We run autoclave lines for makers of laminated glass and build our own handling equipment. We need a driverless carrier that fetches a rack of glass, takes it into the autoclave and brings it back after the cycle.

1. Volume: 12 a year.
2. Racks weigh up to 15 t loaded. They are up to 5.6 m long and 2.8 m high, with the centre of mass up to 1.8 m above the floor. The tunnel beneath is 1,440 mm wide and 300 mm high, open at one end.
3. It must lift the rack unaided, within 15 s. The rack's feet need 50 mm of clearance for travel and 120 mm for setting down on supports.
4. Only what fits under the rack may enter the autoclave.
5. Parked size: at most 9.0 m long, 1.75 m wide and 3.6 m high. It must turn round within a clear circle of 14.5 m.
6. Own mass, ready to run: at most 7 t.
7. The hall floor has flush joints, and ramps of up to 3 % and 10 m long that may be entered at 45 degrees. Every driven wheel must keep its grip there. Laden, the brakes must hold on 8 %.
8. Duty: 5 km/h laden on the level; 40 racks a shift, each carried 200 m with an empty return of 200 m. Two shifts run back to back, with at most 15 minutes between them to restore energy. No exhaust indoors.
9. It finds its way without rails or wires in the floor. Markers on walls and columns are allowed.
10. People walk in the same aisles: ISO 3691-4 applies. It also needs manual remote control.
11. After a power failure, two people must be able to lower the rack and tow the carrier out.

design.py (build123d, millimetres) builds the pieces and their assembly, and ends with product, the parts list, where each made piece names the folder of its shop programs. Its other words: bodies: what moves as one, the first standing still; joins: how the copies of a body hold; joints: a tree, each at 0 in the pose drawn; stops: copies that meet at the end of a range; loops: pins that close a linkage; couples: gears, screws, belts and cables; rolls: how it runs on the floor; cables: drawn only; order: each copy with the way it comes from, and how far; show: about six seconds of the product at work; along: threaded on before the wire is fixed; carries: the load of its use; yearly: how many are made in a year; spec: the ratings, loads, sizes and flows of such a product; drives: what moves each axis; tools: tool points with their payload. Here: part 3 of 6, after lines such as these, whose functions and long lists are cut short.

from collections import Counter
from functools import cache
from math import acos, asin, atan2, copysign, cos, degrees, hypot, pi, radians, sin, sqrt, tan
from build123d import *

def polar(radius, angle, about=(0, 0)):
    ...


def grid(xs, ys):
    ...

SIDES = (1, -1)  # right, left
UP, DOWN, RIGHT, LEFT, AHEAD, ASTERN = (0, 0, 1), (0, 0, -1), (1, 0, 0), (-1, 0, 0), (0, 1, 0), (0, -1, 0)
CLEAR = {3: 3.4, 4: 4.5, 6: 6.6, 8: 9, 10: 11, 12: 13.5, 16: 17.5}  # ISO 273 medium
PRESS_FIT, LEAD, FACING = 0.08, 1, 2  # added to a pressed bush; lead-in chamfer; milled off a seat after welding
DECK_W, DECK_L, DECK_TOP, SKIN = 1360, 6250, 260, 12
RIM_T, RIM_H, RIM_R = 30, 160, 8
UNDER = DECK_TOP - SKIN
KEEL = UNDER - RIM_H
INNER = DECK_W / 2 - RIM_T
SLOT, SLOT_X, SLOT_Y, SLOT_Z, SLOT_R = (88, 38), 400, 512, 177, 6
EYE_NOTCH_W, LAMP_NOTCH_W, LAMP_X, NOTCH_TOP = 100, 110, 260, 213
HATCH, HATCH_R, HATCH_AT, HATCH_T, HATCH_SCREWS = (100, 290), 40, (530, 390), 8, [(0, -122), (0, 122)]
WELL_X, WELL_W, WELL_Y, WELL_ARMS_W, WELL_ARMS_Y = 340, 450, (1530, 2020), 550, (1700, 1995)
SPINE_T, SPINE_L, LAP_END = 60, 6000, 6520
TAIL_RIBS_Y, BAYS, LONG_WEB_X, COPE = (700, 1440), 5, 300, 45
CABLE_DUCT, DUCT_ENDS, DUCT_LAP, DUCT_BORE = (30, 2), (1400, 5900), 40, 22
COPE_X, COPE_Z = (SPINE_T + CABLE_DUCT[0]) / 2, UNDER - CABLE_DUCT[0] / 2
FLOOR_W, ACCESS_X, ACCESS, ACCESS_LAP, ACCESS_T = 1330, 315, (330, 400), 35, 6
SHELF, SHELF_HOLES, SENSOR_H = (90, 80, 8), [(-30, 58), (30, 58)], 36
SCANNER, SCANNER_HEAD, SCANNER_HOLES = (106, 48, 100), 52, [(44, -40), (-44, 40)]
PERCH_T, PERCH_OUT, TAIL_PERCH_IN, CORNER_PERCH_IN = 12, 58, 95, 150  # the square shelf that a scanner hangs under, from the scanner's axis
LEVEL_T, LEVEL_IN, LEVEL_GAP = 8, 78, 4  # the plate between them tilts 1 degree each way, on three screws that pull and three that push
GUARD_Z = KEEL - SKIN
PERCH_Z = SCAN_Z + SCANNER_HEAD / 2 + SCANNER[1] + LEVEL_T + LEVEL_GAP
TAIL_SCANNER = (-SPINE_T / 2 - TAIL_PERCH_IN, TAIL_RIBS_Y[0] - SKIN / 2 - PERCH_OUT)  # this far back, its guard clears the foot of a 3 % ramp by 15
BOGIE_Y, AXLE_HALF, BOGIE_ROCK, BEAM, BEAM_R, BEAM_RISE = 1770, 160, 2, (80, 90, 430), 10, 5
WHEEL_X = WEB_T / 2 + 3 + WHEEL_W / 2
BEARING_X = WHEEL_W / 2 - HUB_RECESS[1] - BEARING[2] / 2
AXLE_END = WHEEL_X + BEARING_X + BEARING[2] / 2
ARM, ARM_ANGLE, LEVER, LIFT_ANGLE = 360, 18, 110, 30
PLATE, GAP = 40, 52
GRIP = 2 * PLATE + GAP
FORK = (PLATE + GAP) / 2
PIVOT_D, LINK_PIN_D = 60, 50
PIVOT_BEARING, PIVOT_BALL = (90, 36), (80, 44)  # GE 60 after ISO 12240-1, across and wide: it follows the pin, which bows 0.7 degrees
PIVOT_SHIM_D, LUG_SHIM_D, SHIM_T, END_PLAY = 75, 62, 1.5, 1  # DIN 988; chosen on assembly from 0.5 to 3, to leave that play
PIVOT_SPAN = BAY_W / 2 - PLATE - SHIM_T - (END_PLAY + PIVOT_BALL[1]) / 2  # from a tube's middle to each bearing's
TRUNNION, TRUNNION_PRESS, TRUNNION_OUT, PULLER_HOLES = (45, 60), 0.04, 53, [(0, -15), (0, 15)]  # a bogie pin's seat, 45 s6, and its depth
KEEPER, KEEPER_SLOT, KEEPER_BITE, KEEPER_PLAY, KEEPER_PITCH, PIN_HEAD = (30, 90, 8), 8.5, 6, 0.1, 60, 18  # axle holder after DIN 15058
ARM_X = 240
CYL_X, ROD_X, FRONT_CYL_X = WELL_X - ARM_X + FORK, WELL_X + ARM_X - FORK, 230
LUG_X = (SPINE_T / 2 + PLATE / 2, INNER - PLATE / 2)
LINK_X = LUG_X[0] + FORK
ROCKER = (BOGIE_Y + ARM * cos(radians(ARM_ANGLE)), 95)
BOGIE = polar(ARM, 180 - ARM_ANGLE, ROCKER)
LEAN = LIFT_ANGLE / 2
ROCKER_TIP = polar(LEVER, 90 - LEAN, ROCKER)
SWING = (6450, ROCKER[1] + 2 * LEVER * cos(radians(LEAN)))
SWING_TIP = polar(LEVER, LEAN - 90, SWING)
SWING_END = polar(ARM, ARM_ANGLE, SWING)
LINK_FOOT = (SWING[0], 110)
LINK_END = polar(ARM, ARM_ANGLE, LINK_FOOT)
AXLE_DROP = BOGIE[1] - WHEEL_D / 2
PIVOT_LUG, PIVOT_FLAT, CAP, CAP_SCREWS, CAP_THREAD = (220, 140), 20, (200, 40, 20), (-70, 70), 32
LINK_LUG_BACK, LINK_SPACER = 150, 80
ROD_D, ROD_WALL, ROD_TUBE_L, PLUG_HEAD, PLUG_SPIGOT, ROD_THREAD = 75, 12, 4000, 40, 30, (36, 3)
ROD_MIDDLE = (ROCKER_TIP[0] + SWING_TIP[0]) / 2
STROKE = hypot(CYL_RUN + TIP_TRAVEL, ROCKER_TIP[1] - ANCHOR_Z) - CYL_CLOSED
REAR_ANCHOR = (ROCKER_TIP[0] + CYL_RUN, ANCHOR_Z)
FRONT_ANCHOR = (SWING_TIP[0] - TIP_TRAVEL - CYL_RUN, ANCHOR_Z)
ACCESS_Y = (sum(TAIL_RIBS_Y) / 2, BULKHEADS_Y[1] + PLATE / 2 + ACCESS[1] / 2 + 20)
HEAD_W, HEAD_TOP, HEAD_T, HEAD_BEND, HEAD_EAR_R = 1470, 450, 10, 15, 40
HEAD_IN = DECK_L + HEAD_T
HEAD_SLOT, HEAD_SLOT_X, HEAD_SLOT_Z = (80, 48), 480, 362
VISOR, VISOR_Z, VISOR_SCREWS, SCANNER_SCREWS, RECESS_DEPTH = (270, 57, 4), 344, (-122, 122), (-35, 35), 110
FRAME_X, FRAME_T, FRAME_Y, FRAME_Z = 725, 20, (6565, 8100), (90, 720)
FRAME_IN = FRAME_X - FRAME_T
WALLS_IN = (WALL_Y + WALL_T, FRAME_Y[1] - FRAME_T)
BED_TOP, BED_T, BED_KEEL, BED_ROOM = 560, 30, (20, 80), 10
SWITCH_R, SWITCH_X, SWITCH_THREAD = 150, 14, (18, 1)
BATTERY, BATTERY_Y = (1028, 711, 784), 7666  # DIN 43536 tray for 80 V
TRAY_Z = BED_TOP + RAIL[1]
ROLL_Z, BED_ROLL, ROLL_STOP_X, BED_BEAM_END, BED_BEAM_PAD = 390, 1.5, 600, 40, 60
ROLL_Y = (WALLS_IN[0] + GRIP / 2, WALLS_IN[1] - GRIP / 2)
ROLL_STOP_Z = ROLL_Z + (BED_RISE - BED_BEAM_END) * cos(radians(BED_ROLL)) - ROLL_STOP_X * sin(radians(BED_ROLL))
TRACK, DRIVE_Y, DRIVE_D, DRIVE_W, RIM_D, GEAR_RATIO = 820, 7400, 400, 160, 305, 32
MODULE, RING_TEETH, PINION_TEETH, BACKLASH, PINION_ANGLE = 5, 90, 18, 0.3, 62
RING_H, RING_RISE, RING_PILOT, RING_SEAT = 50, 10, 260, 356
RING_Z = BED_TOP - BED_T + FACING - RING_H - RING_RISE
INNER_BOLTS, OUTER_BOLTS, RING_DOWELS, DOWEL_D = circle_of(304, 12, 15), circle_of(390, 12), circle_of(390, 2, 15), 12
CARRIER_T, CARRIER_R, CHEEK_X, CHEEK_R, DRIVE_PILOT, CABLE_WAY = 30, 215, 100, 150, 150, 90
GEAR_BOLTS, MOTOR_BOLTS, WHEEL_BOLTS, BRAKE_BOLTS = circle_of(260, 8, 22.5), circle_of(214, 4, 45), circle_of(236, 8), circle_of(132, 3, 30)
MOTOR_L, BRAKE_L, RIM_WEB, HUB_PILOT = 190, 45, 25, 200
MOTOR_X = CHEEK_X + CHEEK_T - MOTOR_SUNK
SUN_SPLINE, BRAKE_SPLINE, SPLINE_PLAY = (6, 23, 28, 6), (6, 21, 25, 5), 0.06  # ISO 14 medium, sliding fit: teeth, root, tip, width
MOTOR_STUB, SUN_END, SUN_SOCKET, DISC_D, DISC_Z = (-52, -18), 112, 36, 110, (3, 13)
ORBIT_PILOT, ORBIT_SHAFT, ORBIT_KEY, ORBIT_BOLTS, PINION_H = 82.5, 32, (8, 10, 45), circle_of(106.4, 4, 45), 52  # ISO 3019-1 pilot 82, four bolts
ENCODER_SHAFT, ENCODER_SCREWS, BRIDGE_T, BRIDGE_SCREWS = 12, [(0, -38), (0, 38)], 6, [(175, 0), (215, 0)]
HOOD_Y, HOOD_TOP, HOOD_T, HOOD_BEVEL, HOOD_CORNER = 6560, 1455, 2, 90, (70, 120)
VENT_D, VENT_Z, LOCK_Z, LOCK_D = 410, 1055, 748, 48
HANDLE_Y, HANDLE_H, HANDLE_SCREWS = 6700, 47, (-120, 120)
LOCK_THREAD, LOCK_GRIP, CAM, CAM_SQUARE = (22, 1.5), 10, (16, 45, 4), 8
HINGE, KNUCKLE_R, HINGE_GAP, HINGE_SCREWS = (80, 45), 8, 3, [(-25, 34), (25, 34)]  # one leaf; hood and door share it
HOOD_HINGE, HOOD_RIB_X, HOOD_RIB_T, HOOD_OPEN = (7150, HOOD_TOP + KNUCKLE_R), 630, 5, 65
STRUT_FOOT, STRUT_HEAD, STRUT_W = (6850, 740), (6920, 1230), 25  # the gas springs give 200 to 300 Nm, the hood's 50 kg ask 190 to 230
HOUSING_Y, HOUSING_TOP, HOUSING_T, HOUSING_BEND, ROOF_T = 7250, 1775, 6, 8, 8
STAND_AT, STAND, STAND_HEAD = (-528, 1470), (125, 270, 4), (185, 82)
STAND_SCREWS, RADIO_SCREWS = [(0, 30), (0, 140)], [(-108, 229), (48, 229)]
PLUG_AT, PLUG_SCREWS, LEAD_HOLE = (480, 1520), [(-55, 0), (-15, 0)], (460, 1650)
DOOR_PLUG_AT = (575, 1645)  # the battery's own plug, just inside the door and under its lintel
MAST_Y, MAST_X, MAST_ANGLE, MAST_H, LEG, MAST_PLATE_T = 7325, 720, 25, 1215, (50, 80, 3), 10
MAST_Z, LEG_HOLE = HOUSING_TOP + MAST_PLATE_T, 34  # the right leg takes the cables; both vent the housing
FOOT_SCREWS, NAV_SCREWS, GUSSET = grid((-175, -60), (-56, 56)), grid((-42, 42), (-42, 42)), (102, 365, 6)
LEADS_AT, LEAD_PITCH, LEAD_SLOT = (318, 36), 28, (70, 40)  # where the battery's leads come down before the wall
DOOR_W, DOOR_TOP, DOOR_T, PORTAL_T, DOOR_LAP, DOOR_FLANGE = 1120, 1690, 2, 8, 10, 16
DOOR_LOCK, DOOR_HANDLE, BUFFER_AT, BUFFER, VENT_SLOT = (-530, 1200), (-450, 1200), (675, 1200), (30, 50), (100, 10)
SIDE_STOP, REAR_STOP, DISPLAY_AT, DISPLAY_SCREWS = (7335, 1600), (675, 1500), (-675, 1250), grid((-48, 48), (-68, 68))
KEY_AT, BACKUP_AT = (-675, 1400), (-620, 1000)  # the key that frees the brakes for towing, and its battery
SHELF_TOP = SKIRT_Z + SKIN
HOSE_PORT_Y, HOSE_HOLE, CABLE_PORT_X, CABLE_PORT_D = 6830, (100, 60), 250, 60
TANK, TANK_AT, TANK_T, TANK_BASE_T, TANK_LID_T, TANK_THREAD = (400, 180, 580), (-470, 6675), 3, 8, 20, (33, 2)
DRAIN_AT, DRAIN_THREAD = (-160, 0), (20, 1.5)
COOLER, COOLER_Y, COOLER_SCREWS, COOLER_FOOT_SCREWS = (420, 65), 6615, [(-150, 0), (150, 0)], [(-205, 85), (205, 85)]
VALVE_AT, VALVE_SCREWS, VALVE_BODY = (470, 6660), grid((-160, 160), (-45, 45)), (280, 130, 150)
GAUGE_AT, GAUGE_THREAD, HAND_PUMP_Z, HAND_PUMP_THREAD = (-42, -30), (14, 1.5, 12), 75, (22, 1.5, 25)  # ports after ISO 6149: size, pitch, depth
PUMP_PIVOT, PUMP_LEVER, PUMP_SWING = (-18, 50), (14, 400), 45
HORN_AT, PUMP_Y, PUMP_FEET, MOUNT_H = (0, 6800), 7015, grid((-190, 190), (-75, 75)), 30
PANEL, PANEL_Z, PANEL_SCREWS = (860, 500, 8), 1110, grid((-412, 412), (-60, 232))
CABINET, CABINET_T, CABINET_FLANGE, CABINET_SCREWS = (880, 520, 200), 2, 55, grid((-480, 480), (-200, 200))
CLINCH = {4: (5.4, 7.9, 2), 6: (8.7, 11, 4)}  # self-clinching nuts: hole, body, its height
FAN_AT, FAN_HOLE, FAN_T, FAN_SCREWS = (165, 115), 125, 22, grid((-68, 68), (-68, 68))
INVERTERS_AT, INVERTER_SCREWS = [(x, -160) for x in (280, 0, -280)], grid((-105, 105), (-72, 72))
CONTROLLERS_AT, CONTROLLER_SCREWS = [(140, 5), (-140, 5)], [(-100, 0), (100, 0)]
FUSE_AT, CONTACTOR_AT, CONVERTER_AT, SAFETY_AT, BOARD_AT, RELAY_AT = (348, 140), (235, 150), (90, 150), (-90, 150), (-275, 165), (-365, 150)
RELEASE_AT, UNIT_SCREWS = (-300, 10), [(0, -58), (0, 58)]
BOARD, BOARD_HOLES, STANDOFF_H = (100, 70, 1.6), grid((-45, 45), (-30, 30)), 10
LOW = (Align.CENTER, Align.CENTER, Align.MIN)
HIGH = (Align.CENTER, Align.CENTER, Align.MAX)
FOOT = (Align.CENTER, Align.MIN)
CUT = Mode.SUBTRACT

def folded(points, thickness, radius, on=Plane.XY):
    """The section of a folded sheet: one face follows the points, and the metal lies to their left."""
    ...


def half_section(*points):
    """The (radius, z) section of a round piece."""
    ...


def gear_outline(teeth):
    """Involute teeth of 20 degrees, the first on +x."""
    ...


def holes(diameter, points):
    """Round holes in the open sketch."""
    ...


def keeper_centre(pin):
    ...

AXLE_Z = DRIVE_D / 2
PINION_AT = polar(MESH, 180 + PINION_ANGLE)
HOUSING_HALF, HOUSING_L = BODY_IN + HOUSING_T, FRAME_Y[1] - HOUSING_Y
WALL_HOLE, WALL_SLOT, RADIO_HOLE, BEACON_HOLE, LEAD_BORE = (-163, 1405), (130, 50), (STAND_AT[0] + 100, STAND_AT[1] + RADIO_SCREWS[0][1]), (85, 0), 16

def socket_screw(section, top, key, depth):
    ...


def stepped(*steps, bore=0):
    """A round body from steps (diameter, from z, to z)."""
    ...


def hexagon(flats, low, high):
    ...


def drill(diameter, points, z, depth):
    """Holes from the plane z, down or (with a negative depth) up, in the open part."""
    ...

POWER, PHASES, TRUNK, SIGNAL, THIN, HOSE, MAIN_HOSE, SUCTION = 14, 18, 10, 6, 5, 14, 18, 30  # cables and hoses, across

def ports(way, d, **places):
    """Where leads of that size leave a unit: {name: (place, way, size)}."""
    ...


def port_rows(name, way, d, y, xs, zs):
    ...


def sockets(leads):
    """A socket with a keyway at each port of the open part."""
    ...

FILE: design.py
def make_ring_outer():
    with BuildPart() as ring:
        with BuildSketch():
            add(gear_outline(RING_TEETH))
            Circle(175, mode=CUT)
        extrude(amount=RING_H)
        drill(16, OUTER_BOLTS, 0, -32)
        drill(DOWEL_D, RING_DOWELS, 0, -20)
    return ring.part


def make_ring_inner():
    top = RING_RISE + RING_H
    with BuildPart() as ring:
        add(stepped((349.9, RING_RISE, top), (RING_PILOT - 0.1, top, top + 8), bore=230))
        drill(16, INNER_BOLTS, top, 32)
    return ring.part


def make_gear_spindle():
    with BuildPart() as spindle:
        add(stepped((120, -19.9, CHEEK_X - 16), (286, CHEEK_X - 16, CHEEK_X), (DRIVE_PILOT - 0.06, CHEEK_X, CHEEK_X + 14), bore=25.1))
        drill(44, [(0, 0)], CHEEK_X + 14, 44.1)
        drill(12, GEAR_BOLTS, CHEEK_X, 16)
    return spindle.part


def make_gear_hub():
    with BuildPart() as hub:
        add(stepped((HUB_PILOT - 0.06, -70, 0), (268, 0, 20), (HUB_PILOT, 20, CHEEK_X - 16.1)))
        drill(120.1, [(0, 0)], CHEEK_X, CHEEK_X + 20)
        drill(26, [(0, 0)], -20, 35)
        drill(12, WHEEL_BOLTS, 20, 20)
    return hub.part


def spline(sizes, low, high, play=0):
    """A straight-sided spline; the shaft is smaller than its hub by the play."""
    teeth, root, tip, width = sizes
    with BuildPart() as shaft:
        with BuildSketch(Plane.XY.offset(low)):
            Circle((root - play) / 2)
            with PolarLocations(0, teeth):
                Rectangle(width - play, tip, align=FOOT)
            Circle((tip - play) / 2, mode=Mode.INTERSECT)
        extrude(amount=high - low)
    return shaft.part


def spline_mouth(sizes, face):
    """The lead-in of a splined hub, on that face of the open part."""
    with Locations(face):
        Cone(sizes[1] / 2 - LEAD, sizes[1] / 2 + LEAD, 2 * LEAD, align=HIGH, mode=CUT)


def make_sun_shaft():
    with BuildPart() as sun:
        add(stepped((25, -54.5, 70), (42, 70, SUN_END)))
        add(spline(SUN_SPLINE, SUN_END - SUN_SOCKET, SUN_END), mode=CUT)
        spline_mouth(SUN_SPLINE, Plane.XY.offset(SUN_END))
    return sun.part


MOTOR_PORTS, BRAKE_PORTS, ENCODER_PORTS = ports(AHEAD, PHASES, lead=(0, 130, 115)), ports(AHEAD, SIGNAL, lead=(0, 75, 28)), ports(LEFT, THIN, lead=(-29, 0, 18))


def make_motor_stator():
    with BuildPart() as stator:
        add(stepped((DRIVE_PILOT - 0.06, -14, 0), (236, 0, 14), (190, 14, MOTOR_L), bore=30.1))
        with Locations((0, 108, 115)):
            Box(90, 44, 90)  # terminal box
        sockets(MOTOR_PORTS)
        drill(111, [(0, 0)], MOTOR_L - 20, MOTOR_L - 50)
        drill(CLEAR[10], MOTOR_BOLTS, 14, 14)
        drill(6, BRAKE_BOLTS, MOTOR_L, 14)
    return stator.part


def make_motor_rotor():
    """Both splines slide together by hand, the sun's with grease and the brake's dry, so no press loads the motor's bearings."""
    shoulder, back = MOTOR_L + DISC_Z[0], MOTOR_L + BRAKE_L
    with BuildPart() as rotor:
        add(stepped((30, MOTOR_STUB[1], 30.1), (110, 30.1, MOTOR_L - 20.1), (30, MOTOR_L - 20.1, shoulder), (ENCODER_SHAFT - 0.02, shoulder, back + 39)))
        add(spline(SUN_SPLINE, *MOTOR_STUB, SPLINE_PLAY))
        add(spline(BRAKE_SPLINE, shoulder, back, SPLINE_PLAY))
    return rotor.part


def make_brake():
    with BuildPart() as brake:
        add(stepped((150, 0, BRAKE_L), bore=26))
        drill(112, [(0, 0)], 0, -13.1)
        drill(CLEAR[6], BRAKE_BOLTS, BRAKE_L, BRAKE_L)
        drill(4, ENCODER_SCREWS, BRAKE_L, 10)
        sockets(BRAKE_PORTS)
    return brake.part


def make_brake_disc():
    with BuildPart() as disc:
        add(stepped((DISC_D, *DISC_Z)))
        add(spline(BRAKE_SPLINE, *DISC_Z), mode=CUT)
        spline_mouth(BRAKE_SPLINE, Plane.YX.offset(-DISC_Z[0]))
    return disc.part


def make_encoder_case():
    with BuildPart() as case:
        with BuildSketch():
            SlotCenterToCenter(76, 14, rotation=90)
            holes(CLEAR[4], ENCODER_SCREWS)
        extrude(amount=3)
        Cylinder(29, 30, align=LOW)
        Hole(20.1 / 2)
        sockets(ENCODER_PORTS)
    return case.part

def make_encoder_rotor():
    with BuildPart() as rotor:
        add(stepped((20, 1, 30.1), (26, 30.1, 40), bore=ENCODER_SHAFT))
        with BuildSketch(Plane.YZ), Locations((0, 35)):
            Circle(2)
        extrude(amount=13, mode=CUT)
    return rotor.part


PINION_DROP = BED_TOP - RING_Z
ORBIT_PORTS = ports(RIGHT, HOSE, a=(80, 15, 135), b=(80, -15, 135))


def make_orbit_motor():
    with BuildPart() as motor:
        with BuildSketch():
            RectangleRounded(104, 104, 14)
        extrude(amount=18)
        add(stepped((ORBIT_PILOT - 0.06, -6, 0), (104, 0, 190)))
        with Locations((60, 0, 135)):
            Box(40, 60, 70)  # cross-port relief valves
        sockets(ORBIT_PORTS)
        drill(40.1, [(0, 0)], -6, -66)
        drill(21, ORBIT_BOLTS, 190, 172)  # flutes for the screws
        drill(CLEAR[12], ORBIT_BOLTS, 18, 18)
    return motor.part


def make_orbit_shaft():
    tip = 1 - PINION_DROP
    with BuildPart() as shaft:
        add(stepped((ORBIT_SHAFT - 0.02, tip, PINION_H - PINION_DROP), (40, PINION_H - PINION_DROP, 59.9)))
        with Locations((ORBIT_SHAFT / 2 - 1, 0, PINION_H / 2 - PINION_DROP)):
            Box(*ORBIT_KEY, mode=CUT)
        drill(8, [(0, 0)], tip, -20)
    return shaft.part


def make_key():
    with BuildPart() as key:
        Box(ORBIT_KEY[0], ORBIT_KEY[1] - 0.02, ORBIT_KEY[2] - 0.2)
    return key.part


def make_battery():
    with BuildPart() as battery:
        Box(*BATTERY, align=LOW)
        with Locations((0, 0, BATTERY[2])):
            Box(BATTERY[0] - 16, BATTERY[1] - 16, 30, align=HIGH, mode=CUT)
            with Locations((378, 138, -30)), GridLocations(126, 0, 2, 1):  # its poles
                Cylinder(18, 20, align=LOW)
    return battery.part


LEAD_DEPTH = LEADS_AT[1] - PANEL[2]
INVERTER_PORTS = ports(UP, POWER, plus_in=(70, 40, 80), minus_in=(70, 0, 80), plus_out=(-70, 40, 80), minus_out=(-70, 0, 80))
INVERTER_PORTS |= ports(AHEAD, POWER, minus_feed=(LEADS_AT[0] - LEAD_PITCH / 2 - INVERTERS_AT[0][0], 82.5, LEAD_DEPTH))
INVERTER_PORTS |= ports(UP, SIGNAL, bus_in=(70, -45, 80), bus_out=(-70, -45, 80), minus_tap=(20, 65, 80), safe=(-20, 65, 80))
INVERTER_PORTS |= ports(ASTERN, PHASES, motor=(0, -82.5, 27)) | ports(ASTERN, THIN, encoder=(-30, -82.5, 45))
CONTROLLER_PORTS = ports(UP, SIGNAL, supply=(-50, 25, 50), switched=(0, 25, 50), stop=(50, 25, 50), bus_in=(-60, -15, 50), contactor=(0, -15, 50), bus_out=(60, -15, 50), brakes=(-76, 5, 50))
CONTROLLER_PORTS |= port_rows("top", AHEAD, SIGNAL, 45, (-63, -48, -33, -18), (18, 38)) | port_rows("foot", ASTERN, TRUNK, -45, (-24, 0, 24), (18, 38))
FUSE_PORTS = ports(AHEAD, POWER, feed=(LEADS_AT[0] + LEAD_PITCH / 2 - FUSE_AT[0], 46, LEAD_DEPTH)) | ports(UP, POWER, load=(5, -25, 50)) | ports(UP, SIGNAL, tap=(0, 30, 50))
CONTACTOR_PORTS = ports(UP, POWER, feed=(15, -25, 80), load=(-15, -25, 80)) | ports(UP, SIGNAL, coil=(-22, -2, 80), link=(-22, 36, 80), mirror=(-22, 17, 80))
CONVERTER_PORTS = ports(UP, SIGNAL, plus=(50, 30, 60), minus=(50, 5, 60), fan=(50, -25, 60), safety=(-50, 30, 60), board=(-50, 5, 60), relay=(0, 30, 60), travel=(-50, -25, 60), lift=(0, -25, 60))
CONVERTER_PORTS |= ports(UP, SIGNAL, backup=(0, 5, 60))
RELAY_PORTS = {name: ((0, 36 - 18 * k, 80), UP, SIGNAL) for k, name in enumerate(("supply", "charge", "channels", "lift", "travel"))}
RELEASE_PORTS = ports(UP, SIGNAL, travel=(0, -10, 80), contact=(0, 20, 80)) | ports(AHEAD, THIN, key=(14, 46, 34))
RELEASE_PORTS |= ports(LEFT, SIGNAL, right=(-23, -20, 17), left=(-23, 0, 17), backup=(-23, 20, 17))
BACKUP_PORTS = ports(ASTERN, SIGNAL, load=(30, -46, 20), charge=(60, -46, 38))
SAFETY_PORTS = ports(UP, SIGNAL, supply=(40, 30, 80), mirror=(40, 10, 80), channels=(-40, 0, 80), release=(-40, 20, 80))
SAFETY_PORTS |= {name: ((45 - 30 * k, -30, 80), UP, SIGNAL) for k, name in enumerate(("drive 0", "drive 1", "bus", "drive 2"))}
SAFETY_INPUTS = ("right", "crosshead", "tail", "lowered", "travelling")
SAFETY_PORTS |= {name: ((45 - 18 * k, -46, 40 + 8 * k), ASTERN, SIGNAL) for k, name in enumerate(SAFETY_INPUTS)} | ports(ASTERN, SIGNAL, left=(-45, -46, 52))
SAFETY_PORTS |= port_rows("button", AHEAD, THIN, 46, (-50, -35), (22, 42))
FAN_PORTS = ports(DOWN, SIGNAL, lead=(-50, 50, -55))
RADIO_PORTS, DISPLAY_PORTS = ports(RIGHT, SIGNAL, lead=(60, 0, 37)), ports(DOWN, SIGNAL, lead=(0, 0, 0))
PLUG_PORTS = ports(RIGHT, POWER, plus=(75, 14, 24), minus=(75, -14, 24))
SOCKET_PORTS = ports(LEFT, POWER, plus=(-75, -15, 32), minus=(-75, 15, 32))
SENSOR_PORTS = ports(AHEAD, THIN, lead=(0, 70.5, -SENSOR_H / 2))
HUB_PORTS = ports(LEFT, TRUNK, trunk=(-46, 35, -SENSOR_H / 2)) | {f"out {k}": ((46, 16 + 10 * k, -10 - 16 * (k % 2)), RIGHT, THIN) for k in range(6)}
SCANNER_PORTS, NAV_PORTS = ports(RIGHT, SIGNAL, lead=(53, 0, -70)), ports(RIGHT, SIGNAL, lead=(57.5, -7, 85))
BEACON_PORTS, BUTTON_PORTS, HORN_PORTS = ports(RIGHT, THIN, lead=(32, 0, 20)), ports(DOWN, THIN, lead=(0, 0, -40)), ports(UP, THIN, lead=(0, 0, 50))


def unit_box(base, body, screws, leads):
    """An electric unit: a body (w, h, depth) on a base plate (w, h) with M6 screw holes."""
    with BuildPart() as unit:
        with BuildSketch():
            RectangleRounded(*base, 5)
            holes(CLEAR[6], screws)
        extrude(amount=6)
        with BuildSketch():
            RectangleRounded(*body[:2], 6)
        extrude(amount=body[2])
        sockets(leads)
    return unit.part


def make_inverter():
    with BuildPart() as inverter:
        add(unit_box((230, 165), (186, 165, 80), INVERTER_SCREWS, INVERTER_PORTS))
        with Locations(*[(s * 73, 0, 15 + 11 * k) for s in SIDES for k in range(5)]):
            Box(40, 165, 6, mode=CUT)  # fins on both flanks
    return inverter.part


def make_controller():
    return unit_box((220, 90), (176, 90, 50), CONTROLLER_SCREWS, CONTROLLER_PORTS)


def make_fuse():
    return unit_box((60, 134), (60, 92, 50), UNIT_SCREWS, FUSE_PORTS)


def make_contactor():
    return unit_box((70, 134), (70, 92, 80), UNIT_SCREWS, CONTACTOR_PORTS)


def make_converter():
    return unit_box((140, 134), (140, 92, 60), UNIT_SCREWS, CONVERTER_PORTS)


def make_safety_controller():
    return unit_box((120, 134), (120, 92, 80), UNIT_SCREWS, SAFETY_PORTS)


def make_safety_relay():
    return unit_box((50, 134), (46, 92, 80), UNIT_SCREWS, RELAY_PORTS)


def make_release_relay():
    return unit_box((50, 134), (46, 92, 80), UNIT_SCREWS, RELEASE_PORTS)


def make_backup_unit():
    return unit_box((190, 134), (190, 92, 110), UNIT_SCREWS, BACKUP_PORTS)


def make_filter_fan():
    """Its louvred filter lies outside on z = 0."""
    with BuildPart() as fan:
        Box(150, 150, FAN_T, align=LOW)
        Box(FAN_HOLE - 3, FAN_HOLE - 3, 55, align=HIGH)
        drill(116, [(0, 0)], 16, 68)
        with Locations((0, 0, -55), (0, 0, FAN_T)), GridLocations(0, 12, 1, 8):
            Box(76, 7, 14, mode=CUT)
        drill(CLEAR[4], FAN_SCREWS, FAN_T, FAN_T)
        sockets(FAN_PORTS)
    return fan.part


def make_radio():
    return unit_box((180, 76), (120, 76, 45), [(-78, 0), (78, 0)], RADIO_PORTS)


def make_display():
    with BuildPart() as display:
        add(unit_box((120, 156), (120, 112, 35), DISPLAY_SCREWS, DISPLAY_PORTS))
        with Locations((0, 0, 35)):
            Box(100, 76, 2, align=HIGH, mode=CUT)
    return display.part


PLUG_W, PLUG_T, PLUG_JOINT, PLUG_NOSE = 76, 44, 15, (20, 56, 28)
PLUG_ROOM = 0.6  # the mouth is that much deeper, wider and higher than the nose


def make_battery_socket():
    """The half that is screwed down; its mouth opens toward +x."""
    with BuildPart() as socket:
        with BuildSketch(), Locations((PLUG_JOINT, 0)):
            RectangleRounded(75 + PLUG_JOINT, PLUG_W, 8, align=(Align.MAX, Align.CENTER))
        extrude(amount=PLUG_T)
        drill(CLEAR[6], PLUG_SCREWS, PLUG_T, PLUG_T)
        with Locations((PLUG_JOINT, 0, PLUG_T / 2)):
            Box(*[size + PLUG_ROOM for size in PLUG_NOSE], align=(Align.MAX, Align.CENTER, Align.CENTER), mode=CUT)
        sockets(SOCKET_PORTS)
    return socket.part


def make_battery_plug():
    """The half that pulls out."""
    with BuildPart() as plug:
        with BuildSketch(), Locations((PLUG_JOINT, 0)):
            RectangleRounded(75 - PLUG_JOINT, PLUG_W, 8, align=(Align.MIN, Align.CENTER))
        extrude(amount=PLUG_T)
        with Locations((PLUG_JOINT, 0, PLUG_T / 2)):
            Box(*PLUG_NOSE, align=(Align.MAX, Align.CENTER, Align.CENTER))
        with Locations((45, 0, PLUG_T)), GridLocations(10, 0, 4, 1):
            Box(4, PLUG_NOSE[1], 3, align=LOW)  # ribs for the fingers
        sockets(PLUG_PORTS)
    return plug.part


def sensor_box(depth, leads):
    with BuildPart() as sensor:
        with BuildSketch(), Locations((0, 0.5)):
            RectangleRounded(92, depth, 3, align=FOOT)
        extrude(amount=-SENSOR_H)
        drill(CLEAR[6], SHELF_HOLES, 0, SENSOR_H)
        sockets(leads)
    return sensor.part


def make_distance_sensor():
    with BuildPart() as sensor:
        add(sensor_box(70, SENSOR_PORTS))
        with BuildSketch(Plane.XZ), Locations(*[(s * 22, -SENSOR_H / 2) for s in SIDES]):
            Circle(14)  # the sender's and the receiver's lens
        extrude(amount=-5, mode=CUT)
    return sensor.part


def make_sensor_hub():
    return sensor_box(78, HUB_PORTS)


LAMP_DROP = 57


def make_spot_lamp():
    with BuildPart() as lamp:
        with Locations((0, 55.5, 0)):
            Box(80, 30, SENSOR_H, align=HIGH)
        with BuildSketch(Plane.XZ.offset(-44)), Locations((0, -LAMP_DROP)):
            Circle(43)
        extrude(amount=52)
        with BuildSketch(Plane.XZ.offset(8)), Locations((0, -LAMP_DROP)):
            Circle(38)
            holes(26, grid((-15, 15), (-15, 15)))  # four lenses
        extrude(amount=-5, mode=CUT)
        drill(CLEAR[6], SHELF_HOLES, 0, SENSOR_H)
        sockets(SENSOR_PORTS)
    return lamp.part


ON_PERCH = Pos(0, -SCANNER[2] / 2, -SCANNER[1] / 2) * Rot(90, 0, 0)


def make_safety_scanner():
    """It hangs under a levelling plate, or behind the visor, which lies on z = 0."""
    with BuildPart() as scanner:
        Box(*SCANNER, align=HIGH)
        with Locations(Location((0, -SCANNER[1] / 2, -SCANNER[2] / 2), (90, 0, 0))):
            Cone(47, 38, SCANNER_HEAD, align=LOW)
        drill(6, [(x, 0) for x in SCANNER_SCREWS], 0, 12)
        with Locations(ON_PERCH.inverse()):
            drill(CLEAR[6], SCANNER_HOLES, 0, SCANNER[1])
        sockets(SCANNER_PORTS)
    return scanner.part


def make_navigation_scanner():
    with BuildPart() as scanner:
        with BuildSketch():
            RectangleRounded(115, 120, 15)
        extrude(amount=130)
        add(stepped((100, 130, 215), (108, 215, 235)))
        drill(6, NAV_SCREWS, 0, -12)
        sockets(NAV_PORTS)
    return scanner.part


def wired(body, leads):
    with BuildPart() as unit:
        add(body)
        sockets(leads)
    return unit.part


def make_beacon_base():
    return wired(stepped((12, -MAST_PLATE_T, 0), (64, 0, 30), (104, 30, 45)), BEACON_PORTS)


def make_beacon_lens():
    with BuildPart() as lens:
        revolve(half_section((0, 45), (55, 45), (55, 150, 35), (0, 150)), Axis.Z)
    return lens.part


def make_stop_button():
    return wired(stepped((22, -40, 0), (30, 0, 14), (18, 14, 22), (40, 22, 34)), BUTTON_PORTS)


def make_release_key():
    with BuildPart() as switch:
        add(stepped((22, -40, 0), (30, 0, 10), (16, 10, 14)))
        with Locations((0, 0, 14)):
            Box(2, 9, 8, align=HIGH, mode=CUT)  # keyway
        sockets(BUTTON_PORTS)
    return switch.part


def make_limit_switch():
    return stepped((SWITCH_THREAD[0], -20, LINK_X - PLATE / 2 - 4 - SWITCH_X))


def make_horn():
    return wired(stepped((8, -SKIN, 0), (30, 0, 15), (90, 15, 50)), HORN_PORTS)


def make_hood_handle():
    with BuildPart() as handle:
        extrude(folded([(130, 0), (130, HANDLE_H), (-130, HANDLE_H), (-130, 0)], 12, 4, Plane.XZ), 12, both=True)
        with Locations(*[(x, 0, 0) for x in HANDLE_SCREWS]):
            Box(20, 24, 16, align=LOW)
        drill(6, [(x, 0) for x in HANDLE_SCREWS], 0, -13)
    return handle.part


FLAP_SCREWS = [(x, -y) for x, y in HINGE_SCREWS]


def make_hinge_leaf():
    """The fixed half, on +y of the pin; it lies lower than the flap by the sheet's thickness."""
    with BuildPart() as leaf:
        with Locations((0, HINGE[1] / 2, -HOOD_T)):
            Box(*HINGE, KNUCKLE_R, align=HIGH)
        Cylinder(KNUCKLE_R, HINGE[0], rotation=(0, 90, 0))
        Box(HINGE[0] / 2 + 0.2, 2 * KNUCKLE_R + 0.4, 4 * KNUCKLE_R, mode=CUT)
        Cylinder(8.1 / 2, HINGE[0], rotation=(0, 90, 0), mode=CUT)
        drill(CLEAR[6], HINGE_SCREWS, -HOOD_T, KNUCKLE_R)
    return leaf.part


def make_hinge_flap():
    with BuildPart() as flap:
        with Locations((0, -HINGE[1] / 2, 0)):
            Box(*HINGE, KNUCKLE_R, align=HIGH)
        with GridLocations(3 * HINGE[0] / 4, 0, 2, 1):
            Box(HINGE[0] / 4, 2 * KNUCKLE_R + 0.4, 2 * KNUCKLE_R, mode=CUT)
        Cylinder(KNUCKLE_R, HINGE[0] / 2, rotation=(0, 90, 0))
        Cylinder(8 / 2, HINGE[0], rotation=(0, 90, 0))
        drill(6, FLAP_SCREWS, 0, KNUCKLE_R)
    return flap.part


def make_lock_body():
    """Its rosette lies on z = 0; the lug at its back ends the cam's quarter turn."""
    r, thread_r, back = LOCK_D / 2, LOCK_THREAD[0] / 2, 0.1 - LOCK_GRIP
    with BuildPart() as body:
        revolve(half_section((7.05, back), (thread_r, back), (thread_r, 0), (r, 0), (r, 3), (r - 7, 10), (10.1, 10), (10.1, 6), (7.05, 6)), Axis.Z)
        with BuildSketch(Plane.XY.offset(back)):
            Circle(thread_r - 0.8)
            with Locations((-CAM[0] / 2, CAM[0] / 2)):
                Rectangle(r, r, align=(Align.MIN, Align.MAX), mode=CUT)
        extrude(amount=-CAM[2])
    return body.part


def make_lock_barrel():
    with BuildPart() as barrel:
        add(stepped((14, -LOCK_GRIP, 6.1), (20, 6.1, 10)))
        with Locations((0, 0, -LOCK_GRIP)):
            Box(CAM_SQUARE, CAM_SQUARE, CAM[2] - 0.1, align=HIGH)
        with Locations((0, 0, 10)):
            Box(2, 9, 8, align=HIGH, mode=CUT)  # keyway
        drill(6, [(0, 0)], -LOCK_GRIP - CAM[2], -14)
    return barrel.part


def make_lock_cam():
    with BuildPart() as cam:
        with BuildSketch(Plane.XY.offset(-LOCK_GRIP)):
            with Locations((0, (CAM[0] / 2 - CAM[1]) / 2)):
                SlotOverall(CAM[1] + CAM[0] / 2, CAM[0], rotation=90)
            Rectangle(CAM_SQUARE + 0.1, CAM_SQUARE + 0.1, mode=CUT)
        extrude(amount=-CAM[2])
    return cam.part


def strut_length(opening):
    """From eye to eye of a gas spring, with the hood that far open."""
    y, z = STRUT_HEAD[0] - HOOD_HINGE[0], STRUT_HEAD[1] - HOOD_HINGE[1]
    y, z = polar(hypot(y, z), degrees(atan2(z, y)) - opening, HOOD_HINGE)
    return hypot(y - STRUT_FOOT[0], z - STRUT_FOOT[1])


STRUT_L, STRUT_STROKE, STRUT_GUIDE = strut_length(0), strut_length(HOOD_OPEN) - strut_length(0), (60, 85)
STRUT_PISTON = STRUT_GUIDE[1] + STRUT_STROKE


def strut_half(body, eye_z):
    with BuildPart() as half:
        add(body)
        with BuildSketch(Plane.XZ), Locations((0, eye_z)):
            Circle(12)
            Circle(10.1 / 2, mode=CUT)
        extrude(amount=STRUT_W / 2 - 0.2, both=True)
    return half.part


def make_gas_spring_rod():
    return strut_half(stepped((10, 9, STRUT_PISTON), (18.9, STRUT_PISTON, STRUT_PISTON + 10)), 0)


def make_gas_spring_tube():
    with BuildPart() as tube:
        add(stepped((22, STRUT_GUIDE[0], STRUT_L - 20), (10, STRUT_L - 20, STRUT_L - 9)))
        drill(10.1, [(0, 0)], STRUT_GUIDE[1], STRUT_GUIDE[1] - STRUT_GUIDE[0])
        drill(19, [(0, 0)], STRUT_L - 25, STRUT_L - 25 - STRUT_GUIDE[1])
    return strut_half(tube.part, STRUT_L)


def make_spring_pin():
    top = STRUT_W + 7
    return socket_screw(half_section((0, -13), (4, -13), (4, 0), (4.99, 0), (4.99, STRUT_W), (8, STRUT_W), (8, top), (0, top)), top, 5, 4)


def make_door_buffer():
    return stepped((8, -PORTAL_T, 0), (BUFFER[0], 0, BUFFER[1]))


def make_clinch_nut(d):
    hole, body, high = CLINCH[d]
    return stepped((hole, -0.9, 0), (body, 0, high), bore=d)


PUMP_Z = 110
COOLER_PORTS = ports(RIGHT, MAIN_HOSE, inlet=(COOLER[0] / 2, 5, 80)) | ports(UP, MAIN_HOSE, outlet=(-150, 15, COOLER[0])) | ports(AHEAD, SIGNAL, fan=(0, COOLER[1] / 2 + 60, COOLER[0] / 2))
VALVE_PORTS = ports(LEFT, MAIN_HOSE, feed=(-140, 40, 80), back=(-140, -40, 80)) | {f"coil {k}": ((85 * (k - 1), 30, 205), UP, SIGNAL) for k in range(3)}
VALVE_PORTS |= port_rows("lift right", AHEAD, HOSE, 65, (-65,), (85, 115)) | port_rows("lift left", AHEAD, HOSE, 62.5, (-95,), (165, 191))
VALVE_PORTS |= port_rows("steer right", AHEAD, HOSE, 62.5, (-12, 12), (163,)) | port_rows("steer left", AHEAD, HOSE, 62.5, (73, 97), (193,))
PUMP_PORTS = ports(UP, SUCTION, inlet=(-260, -15, PUMP_Z + 55)) | ports(UP, MAIN_HOSE, outlet=(-195, -15, PUMP_Z + 55)) | ports(AHEAD, PHASES, lead=(0, 115, PUMP_Z))


def make_cooler():
    side, thick = COOLER
    with BuildPart() as cooler:
        Box(side, thick, side, align=LOW)
        with BuildSketch(Plane.XZ.offset(-thick / 2)), Locations((0, side / 2)):
            Circle(175)
        extrude(amount=-60)  # fan and shroud
        with BuildSketch(Plane.XZ.offset(thick / 2)), Locations((0, side / 2)), GridLocations(0, 24, 1, 15):
            Rectangle(side - 60, 12)
        extrude(amount=-8, mode=CUT)
        drill(8, COOLER_SCREWS, 0, -16)
        sockets(COOLER_PORTS)
    return cooler.part


def make_valve_block():
    with BuildPart() as block:
        with BuildSketch():
            Rectangle(350, 130)
            holes(CLEAR[8], VALVE_SCREWS)
        extrude(amount=12)
        Box(*VALVE_BODY, align=LOW)
        with Locations((0, 0, VALVE_BODY[2])), GridLocations(85, 0, 3, 1):  # lift, right and left steering
            Box(48, 125, 55, align=LOW)
            with Locations((0, -68, 27)):
                Cylinder(9, 16, rotation=(90, 0, 0))  # the knob that works the spool by hand, and springs back
        drill(GAUGE_THREAD[0], [GAUGE_AT], VALVE_BODY[2], GAUGE_THREAD[2] + 3)
        with BuildSketch(Plane.YZ.offset(VALVE_BODY[0] / 2)), Locations((0, HAND_PUMP_Z)):
            Circle(HAND_PUMP_THREAD[0] / 2)
        extrude(amount=-HAND_PUMP_THREAD[2] - 3, mode=CUT)
        sockets(VALVE_PORTS)
    return block.part


GAUGE_PORTS = ports(UP, THIN, lead=(0, 0, 60))


def make_pressure_sensor():
    with BuildPart() as sensor:
        add(stepped((GAUGE_THREAD[0], -GAUGE_THREAD[2], 0), (19, 0, 60)))
        add(hexagon(19, 0, 10))
        sockets(GAUGE_PORTS)
    return sensor.part


def lever_section(grow=0, angles=(0,)):
    """The hand pump's lever, about its pivot: upright along +x, and swung toward +y."""
    width, length = PUMP_LEVER
    with BuildSketch() as shape:
        Circle(width - 3 + grow)
        with Locations(*[Rot(0, 0, angle) for angle in angles]):
            Rectangle(length, width, align=(Align.MIN, Align.CENTER))
    return shape.sketch


LEVER_PLANE = Plane.YZ.shift_origin((0, *PUMP_PIVOT))


def make_hand_pump():
    """It screws into the valve block, and draws from the return gallery, which the cooler above it keeps full."""
    with BuildPart() as pump:
        add(stepped((HAND_PUMP_THREAD[0], -HAND_PUMP_THREAD[2], 0), (27, 0, 30)))
        add(hexagon(30, 0, 14))
        with Locations((0, 14, 30)):
            Box(28, 46, 54, align=(Align.CENTER, Align.MAX, Align.MIN))  # the fork
        extrude(LEVER_PLANE * lever_section(0.1, [PUMP_SWING * k / 3 for k in range(4)]), PUMP_LEVER[0] / 2 + 0.1, both=True, mode=CUT)
        with BuildSketch(LEVER_PLANE):
            Circle(8.1 / 2)
        extrude(amount=14, both=True, mode=CUT)
    return pump.part


def make_pump_lever():
    with BuildPart() as lever:
        extrude(LEVER_PLANE * lever_section(), PUMP_LEVER[0] / 2, both=True)
        with BuildSketch(LEVER_PLANE):
            Circle(8 / 2)
        extrude(amount=14, both=True)
        with BuildSketch(Plane.XZ.offset(-PUMP_PIVOT[0] - PUMP_LEVER[1])), Locations((0, PUMP_PIVOT[1])):
            Circle(13)
        extrude(amount=110)  # the grip
    return lever.part


def make_pump_set():
    with BuildPart() as pump:
        with BuildSketch():
            RectangleRounded(420, 186, 10)
            holes(CLEAR[8], PUMP_FEET)
        extrude(amount=8)
        Box(260, 110, 45, align=LOW)
        with BuildSketch(Plane.YZ), Locations((0, PUMP_Z)):
            Circle(95)
        extrude(amount=165, both=True)
        with Locations((-230, 0, PUMP_Z)):
            Box(130, 100, 110)  # gear pump
        with Locations((0, 95, PUMP_Z)):
            Box(90, 40, 70)  # terminal box
        sockets(PUMP_PORTS)
    return pump.part


def make_rubber_mount():
    with BuildPart() as mount:
        add(stepped((8, -18, 0), (40, 0, MOUNT_H)))
        drill(8, [(0, 0)], MOUNT_H, 10)
    return mount.part


RETURN_Z, SUCTION_Z = 72, 27


def tank_fitting(pipe, head, port_z, port):
    """A head (diameter, height) on the lid, a pipe under it, and a port toward +x."""
    with BuildPart() as fitting:
        add(stepped((28, -pipe, -14), (TANK_THREAD[0], -14, 0), (head[0], 0, head[1])))
        drill(22, [(0, 0)], port_z + 13, port_z + 13 + pipe)
        with BuildSketch(Plane.YZ), Locations((0, port_z)):
            Circle(port / 2)
        extrude(amount=head[0], mode=CUT)
    return fitting.part


def make_tank_filler():
    return tank_fitting(90, (70, 50), 30, 6)


def make_return_filter():
    return tank_fitting(250, (90, 90), RETURN_Z, 12)


def make_suction_pipe():
    with BuildPart() as pipe:
        add(tank_fitting(TANK[2] - 30, (50, 50), SUCTION_Z, 20))
        with Locations((-10, 0, 50)):
            Box(60, 14, 10, align=LOW)  # the cock's handle
    return pipe.part


def make_drain_plug():
    with BuildPart() as plug:
        add(stepped((DRAIN_THREAD[0], -TANK_BASE_T, 0), (25, 0, 3)))
        add(hexagon(19, 3, 11))
    return plug.part


def grommet(hole, wall, lip=5):
    """For a hole (length, width) in a wall under z = 0."""
    with BuildPart() as part:
        for grow, low, high, mode in ((lip, -wall - 2, -wall, Mode.ADD), (0, -wall, 0, Mode.ADD), (lip, 0, 2, Mode.ADD), (-5, -wall - 2, 2, CUT)):
            with BuildSketch(Plane.XY.offset(low)):
                SlotOverall(hole[0] + grow, hole[1] + grow) if hole[0] > hole[1] else Circle((hole[0] + grow) / 2)
            extrude(amount=high - low, mode=mode)
    return part.part


def make_wall_grommet():
    return grommet(WALL_SLOT, HOUSING_T)


def make_cabinet_grommet():
    return grommet(WALL_SLOT, CABINET_T)


def lead_entry(wall):
    """A split block that grips and seals both battery leads."""
    with BuildPart() as entry:
        add(grommet(LEAD_SLOT, wall))
        with BuildSketch(Plane.XY.offset(2)):
            SlotOverall(LEAD_SLOT[0] - 2, LEAD_SLOT[1] - 2)
            holes(POWER, [(s * LEAD_PITCH / 2, 0) for s in SIDES])
        extrude(amount=-wall - 4)
    return entry.part


def make_arch_entry():
    return lead_entry(HOUSING_T)


def make_wall_entry():
    return lead_entry(HOUSING_T)


def make_cabinet_entry():
    return lead_entry(CABINET_T)


def make_cable_gland():
    with BuildPart() as gland:
        add(stepped((LEAD_BORE, -12, 20)))
        fillet(gland.edges().sort_by(Axis.Z)[-1], 3)
        add(hexagon(20, 0, 5))
        add(hexagon(19, 8, 15))
        Hole(SIGNAL / 2)
    return gland.part


def make_mast_grommet():
    return grommet((LEAD_BORE, LEAD_BORE), MAST_PLATE_T, 2)


def make_leg_grommet():
    return grommet((LEG_HOLE, LEG_HOLE), MAST_PLATE_T, 4)


def make_hose_grommet():
    return grommet(HOSE_HOLE, SKIN)


def make_duct_bush():
    """It keeps the cables off the tube's sawn edge."""
    with BuildPart() as liner:
        add(stepped((CABLE_DUCT[0] - 2 * CABLE_DUCT[1], -12, 0), (CABLE_DUCT[0] - 1, 0, 3), bore=DUCT_BORE))
        fillet(liner.edges().group_by(Axis.Z)[-1].sort_by(SortBy.RADIUS)[0], 2)
    return liner.part


def make_shelf_grommet():
    return grommet((CABLE_PORT_D, CABLE_PORT_D), SKIN)


# ---------------------------------------------------------------- where the copies stand; right before left

FLIP, HALF_TURN = Rot(180, 0, 0), Rot(0, 0, 180)


def facing(origin, z_dir, x_dir):
    return Location(Plane(origin, x_dir, z_dir))


def upright(x, centre, turn=0, way=1):
    """A plate that stands lengthwise about (y, z): its x points forward (way 1) or back, its y up."""
    return facing((x, *centre), (way, 0, 0), (0, way, 0)) * Rot(0, 0, turn)


def crosswise(x, y, z, way=1):
    """A plate that stands across: its z points to the tail (way 1) or away from it, its y up."""
    return facing((x, y, z), (0, -way, 0), (way, 0, 0))


def handed(s, x, y, z):
    """As drawn on the right, turned half round on the left."""
    return Location((s * x, y, z), (0, 0, 0 if s > 0 else 180))


def spots(places, points, z=0, flip=False):
    """Screws at these points of each of the places."""
    places = places if isinstance(places, list) else [places]
    return [place * Pos(x, y, z) * (FLIP if flip else Location()) for place in places for x, y in points]


def pin_place(x, centre, out, angle):
    """On the face x, pointing out; the keeper lies toward that angle."""
    return facing((x, *centre), (out, 0, 0), (0, *polar(1, angle)))


def aimed(s, x, start, end):
    """An eye on start, with its neck toward end and its y outboard."""
    way = Vector(0, end[0] - start[0], end[1] - start[1]).normalized()
    return facing((s * x, *start), way, Vector(s, 0, 0).cross(way))


def rim_place(s, x, y, angle=0):
    return facing((s * x, y, KEEL if s > 0 else UNDER), (0, 0, s), (s * sin(radians(angle)), cos(radians(angle)), 0))


ALONG = Rot(0, 0, 90)
SHELF_Z = SLOT_Z + SENSOR_H / 2
SENSORS = [Pos(s * SLOT_X, RIM_T, SHELF_Z) for s in SIDES] + [Location((s * INNER, SLOT_Y, SHELF_Z), (0, 0, 90 * s)) for s in SIDES]
SENSORS += [Pos(s * HEAD_SLOT_X, HEAD_IN, HEAD_SLOT_Z + SENSOR_H / 2) for s in SIDES]
LAMP, SENSOR_HUB = Pos(LAMP_X, RIM_T, NOTCH_TOP), Location((SPINE_T / 2, ACCESS_Y[0], SHELF_Z), (0, 0, -90))
SHELVES = [*SENSORS, LAMP, SENSOR_HUB]
DECK_COVERS = [Pos(s * HATCH_AT[0], HATCH_AT[1], UNDER + HATCH_T) for s in SIDES]
FLOOR_COVERS = [Pos(s * ACCESS_X, y, KEEL - SKIN - ACCESS_T) * FLIP for y in ACCESS_Y for s in SIDES]
PIN_COVERS = [upright(s * x, centre, way=s) for x, centre in ((HEAD_W / 2, SWING), (FRAME_X, SWING_END)) for s in SIDES]
VISOR_AT = crosswise(0, DECK_L, VISOR_Z)
PERCHES = [Pos(*TAIL_SCANNER, PERCH_Z) * ALONG] + [Location((s * (FRAME_IN - PERCH_OUT), WALLS_IN[1] - PERCH_OUT, PERCH_Z), (0, 0, 45 - 45 * s)) for s in SIDES]
LEVELS = spots(PERCHES, [(0, 0)], -LEVEL_GAP - LEVEL_T)
SCANNERS = [VISOR_AT, *[level * HALF_TURN * ON_PERCH for level in LEVELS]]
GUARDS = [place * Location((0, 0, GUARD_Z - PERCH_Z), (0, 0, turn)) for place, turn in zip(PERCHES, (0, 225, 225))]
CABLE_DUCTS, RIB_SLEEVES = ([crosswise(s * COPE_X, y, COPE_Z) for s in SIDES] for y in (sum(DUCT_ENDS) / 2, TAIL_RIBS_Y[0]))
DUCT_BUSHES = [tube * end * Pos(0, 0, half) for tubes, half in ((CABLE_DUCTS, (DUCT_ENDS[1] - DUCT_ENDS[0]) / 2), (RIB_SLEEVES, DUCT_LAP))
               for tube in tubes for end in (Location(), FLIP)]
PIVOT_CAPS = [Pos(s * x, ROCKER[0], ROCKER[1] - PIVOT_FLAT - CAP[2]) * ALONG for s in SIDES for x in LUG_X]

TUBES = [upright(s * WELL_X, centre) for centre in (ROCKER, SWING) for s in SIDES]

PIVOTS = [tube * end * Pos(0, 0, PIVOT_SPAN) for tube in TUBES for end in (Location(), FLIP)]
CHEEKS = [upright(s * x, ROCKER, 90 - LEAN) for s in SIDES for x in (CYL_X + FORK, ROD_X - FORK)]
CHEEKS += [upright(s * (FRONT_CYL_X + k * FORK), SWING, LEAN - 90) for s in SIDES for k in SIDES]
LINKS = [upright(s * LINK_X, LINK_FOOT, ARM_ANGLE) for s in SIDES]
UPPER_LUGS = [upright(s * ROD_X, SWING_END) for s in SIDES]
BED_BEAMS = [crosswise(0, y, ROLL_Z, -way) for y, way in zip(ROLL_Y, SIDES)]  # front and rear; z points away from the wall
ROLL_STOPS = [Pos(s * ROLL_STOP_X, y + way * LINK_SPACER / 2, ROLL_STOP_Z - LINK_SPACER) for y, way in zip(WALLS_IN, SIDES) for s in SIDES]
PIVOT_SHIMS = spots(PIVOTS, [(0, 0)], (PIVOT_BALL[1] + END_PLAY) / 2)
LINK_BUSHES = [p * face * Pos(0, 0, PLATE / 2) for p in spots(LINKS, [(0, 0), (ARM, 0)]) + UPPER_LUGS + BED_BEAMS for face in (Location(), FLIP)]
LUG_SHIMS = spots(LINK_BUSHES[:-2], [(0, 0)], (GAP - PLATE) / 2 - SHIM_T)  # the bed's rear beam floats in its fork
BOGIES = [upright(s * WELL_X, BOGIE) for s in SIDES]
BOGIE_PINS = [bogie * end * Pos(0, 0, BEAM[2] / 2) for bogie in BOGIES for end in (Location(), FLIP)]
BOGIE_BUSHES = spots(BOGIE_PINS, [(0, 0)], ARM_X - (PLATE + BEAM[2]) / 2, True)
AXLES = spots(BOGIES, [(-AXLE_HALF, -AXLE_DROP), (AXLE_HALF, -AXLE_DROP)])
STUBS = [axle * end for axle in AXLES for end in (Location(), FLIP)]
WHEELS = [stub * Pos(0, 0, WHEEL_X) for stub in STUBS]
BEARINGS = [wheel * end * Pos(0, 0, BEARING_X) for wheel in WHEELS for end in (Location(), FLIP)]
AXLE_SCREWS = spots(STUBS, [(0, 0)], AXLE_END + 10)
BARRELS = [aimed(s, CYL_X, REAR_ANCHOR, ROCKER_TIP) for s in SIDES] + [aimed(s, FRONT_CYL_X, FRONT_ANCHOR, SWING_TIP) for s in SIDES]
PISTONS = BARRELS[:2] + [barrel * Pos(0, 0, STROKE) for barrel in BARRELS[2:]]
RODS = [crosswise(s * ROD_X, ROD_MIDDLE, ROCKER_TIP[1]) for s in SIDES]
PLUGS = [rod * end * Pos(0, 0, ROD_TUBE_L / 2) for rod in RODS for end in (Location(), FLIP)]
ROD_EYES = [aimed(s, ROD_X, *ends) * ALONG for s in SIDES for ends in ((ROCKER_TIP, SWING_TIP), (SWING_TIP, ROCKER_TIP))]
EYE_BUSHES = [head * Rot(0, 90, 0) for head in ROD_EYES]

EYE_PINS = [pin_place(s * (x + out * GRIP / 2), centre, s * out, angle) for x, centre, out, angle in (
    (CYL_X, ROCKER_TIP, 1, 270 - LEAN),
    (ROD_X, ROCKER_TIP, -1, 270 - LEAN),
    (CYL_X, REAR_ANCHOR, 1, 90),
    (FRONT_CYL_X, FRONT_ANCHOR, 1, 90),
    (FRONT_CYL_X, SWING_TIP, 1, 90 + LEAN),
    (ROD_X, SWING_TIP, -1, 90 + LEAN)) for s in SIDES]
LINK_PINS = [pin_place(s * (x + GRIP / 2), centre, s, angle) for x, centre, angle in ((ROD_X, SWING_END, 180 + ARM_ANGLE), (LINK_X, LINK_FOOT, 180), (LINK_X, LINK_END, 0)) for s in SIDES]
LINK_PINS += [beam * Location((0, 0, GRIP / 2), (0, 0, -90)) for beam in BED_BEAMS]
SWING_PINS = [pin_place(s * INNER, SWING, s, 90) for s in SIDES]
KEEPERS = [pin * Pos(keeper_centre(d), 0, 0) for pins, d in ((EYE_PINS + LINK_PINS, LINK_PIN_D), (SWING_PINS, PIVOT_D)) for pin in pins]
KEEPER_SCREWS = spots(KEEPERS, [(0, k * KEEPER_PITCH / 2) for k in SIDES], KEEPER[2])
NIPPLES = spots(EYE_PINS + LINK_PINS, [(0, 0)], PIN_HEAD) + spots(BOGIE_PINS, [(0, 0)], TRUNNION_OUT)

UNITS = [handed(s, TRACK / 2, DRIVE_Y, 0) * HALF_TURN for s in SIDES]
RINGS = [unit * Pos(0, 0, RING_Z) for unit in UNITS]
DRIVES = [unit * upright(0, (0, AXLE_Z)) for unit in UNITS]
MOTORS = [drive * Pos(0, 0, MOTOR_X) for drive in DRIVES]
BRAKES = [motor * Pos(0, 0, MOTOR_L) for motor in MOTORS]
BRIDGES = [unit * Pos(0, 0, BED_TOP) * HALF_TURN for unit in UNITS]
ENCODERS = [unit * Pos(0, 0, BED_TOP + BRIDGE_T) for unit in UNITS] + [brake * Pos(0, 0, BRAKE_L) for brake in BRAKES]
SET_SCREWS = [encoder * Pos(ENCODER_SHAFT / 2 + 6, 0, 35) * Rot(0, 90, 0) for encoder in ENCODERS]
ORBITS = [handed(s, TRACK / 2 + PINION_AT[0], DRIVE_Y + PINION_AT[1], BED_TOP) for s in SIDES]
ORBIT_SHAFTS = [Location(orbit.position, (0, 0, 90 - s * (90 - PINION_ANGLE))) for s, orbit in zip(SIDES, ORBITS)]
PINIONS = [shaft * Pos(0, 0, -PINION_DROP) for shaft in ORBIT_SHAFTS]
BED_HALVES = [Location((s * TRACK / 2, DRIVE_Y, BED_TOP - BED_T / 2), (0, 90 - 90 * s, 0)) for s in SIDES]
ARCH_COVERS = [upright(s * FRAME_X, (DRIVE_Y, AXLE_Z), way=s) for s in SIDES]

WALL, BACK = crosswise(0, HOUSING_Y, 0), crosswise(0, FRAME_Y[1], 0, -1)
PANEL_AT = WALL * Pos(0, PANEL_Z, 0)
INVERTERS, CONTROLLERS = spots(PANEL_AT, INVERTERS_AT, PANEL[2]), spots(PANEL_AT, CONTROLLERS_AT, PANEL[2])
FUSE, CONTACTOR, CONVERTER, SAFETY, RELAY, RELEASE = spots(PANEL_AT, (FUSE_AT, CONTACTOR_AT, CONVERTER_AT, SAFETY_AT, RELAY_AT, RELEASE_AT), PANEL[2])
CABINET_TOP = PANEL_AT * crosswise(0, CABINET[1] / 2, 0)
FAN = upright(CABINET[0] / 2, (HOUSING_Y - FAN_AT[1], PANEL_Z + FAN_AT[0]))
RELAY_BOARD = PANEL_AT * Pos(*BOARD_AT, PANEL[2] + STANDOFF_H)
RADIO_STAND, BACKUP = spots(WALL, (STAND_AT, BACKUP_AT))
DISPLAY, RELEASE_KEY = spots(BACK, (DISPLAY_AT, KEY_AT))
ISOLATOR, DOOR_PLUG = WALL * Pos(*PLUG_AT, 0), crosswise(DOOR_PLUG_AT[0], FRAME_Y[1] - PORTAL_T, DOOR_PLUG_AT[1]) * HALF_TURN
RADIO = RADIO_STAND * Pos((RADIO_SCREWS[0][0] + RADIO_SCREWS[1][0]) / 2, RADIO_SCREWS[0][1], STAND[2])
STOP_BUTTONS = [upright(s * HOUSING_HALF, SIDE_STOP, way=s) for s in SIDES] + spots(BACK, [(-s * REAR_STOP[0], REAR_STOP[1]) for s in SIDES])
BUTTON_NUTS = spots(STOP_BUTTONS[:2], [(0, 0)], -HOUSING_T, True) + spots([*STOP_BUTTONS[2:], RELEASE_KEY], [(0, 0)], -PORTAL_T, True)
MAST_FEET = [handed(s, MAST_X, MAST_Y, MAST_Z) for s in SIDES]
MAST_HEAD = Pos(0, MAST_Y, MAST_Z + MAST_H)
TRAY_AT = Pos(0, BATTERY_Y, TRAY_Z)
TANK_BASE, COOLER_STAND, VALVES = Pos(*TANK_AT, SHELF_TOP), Pos(0, COOLER_Y, SHELF_TOP), Pos(*VALVE_AT, SHELF_TOP)
GAUGE, HAND_PUMP = VALVES * Pos(*GAUGE_AT, VALVE_BODY[2]), VALVES * upright(VALVE_BODY[0] / 2, (0, HAND_PUMP_Z))
TANK_FLANGE = TANK_BASE * Pos(0, 0, TANK_BASE_T + TANK[2])
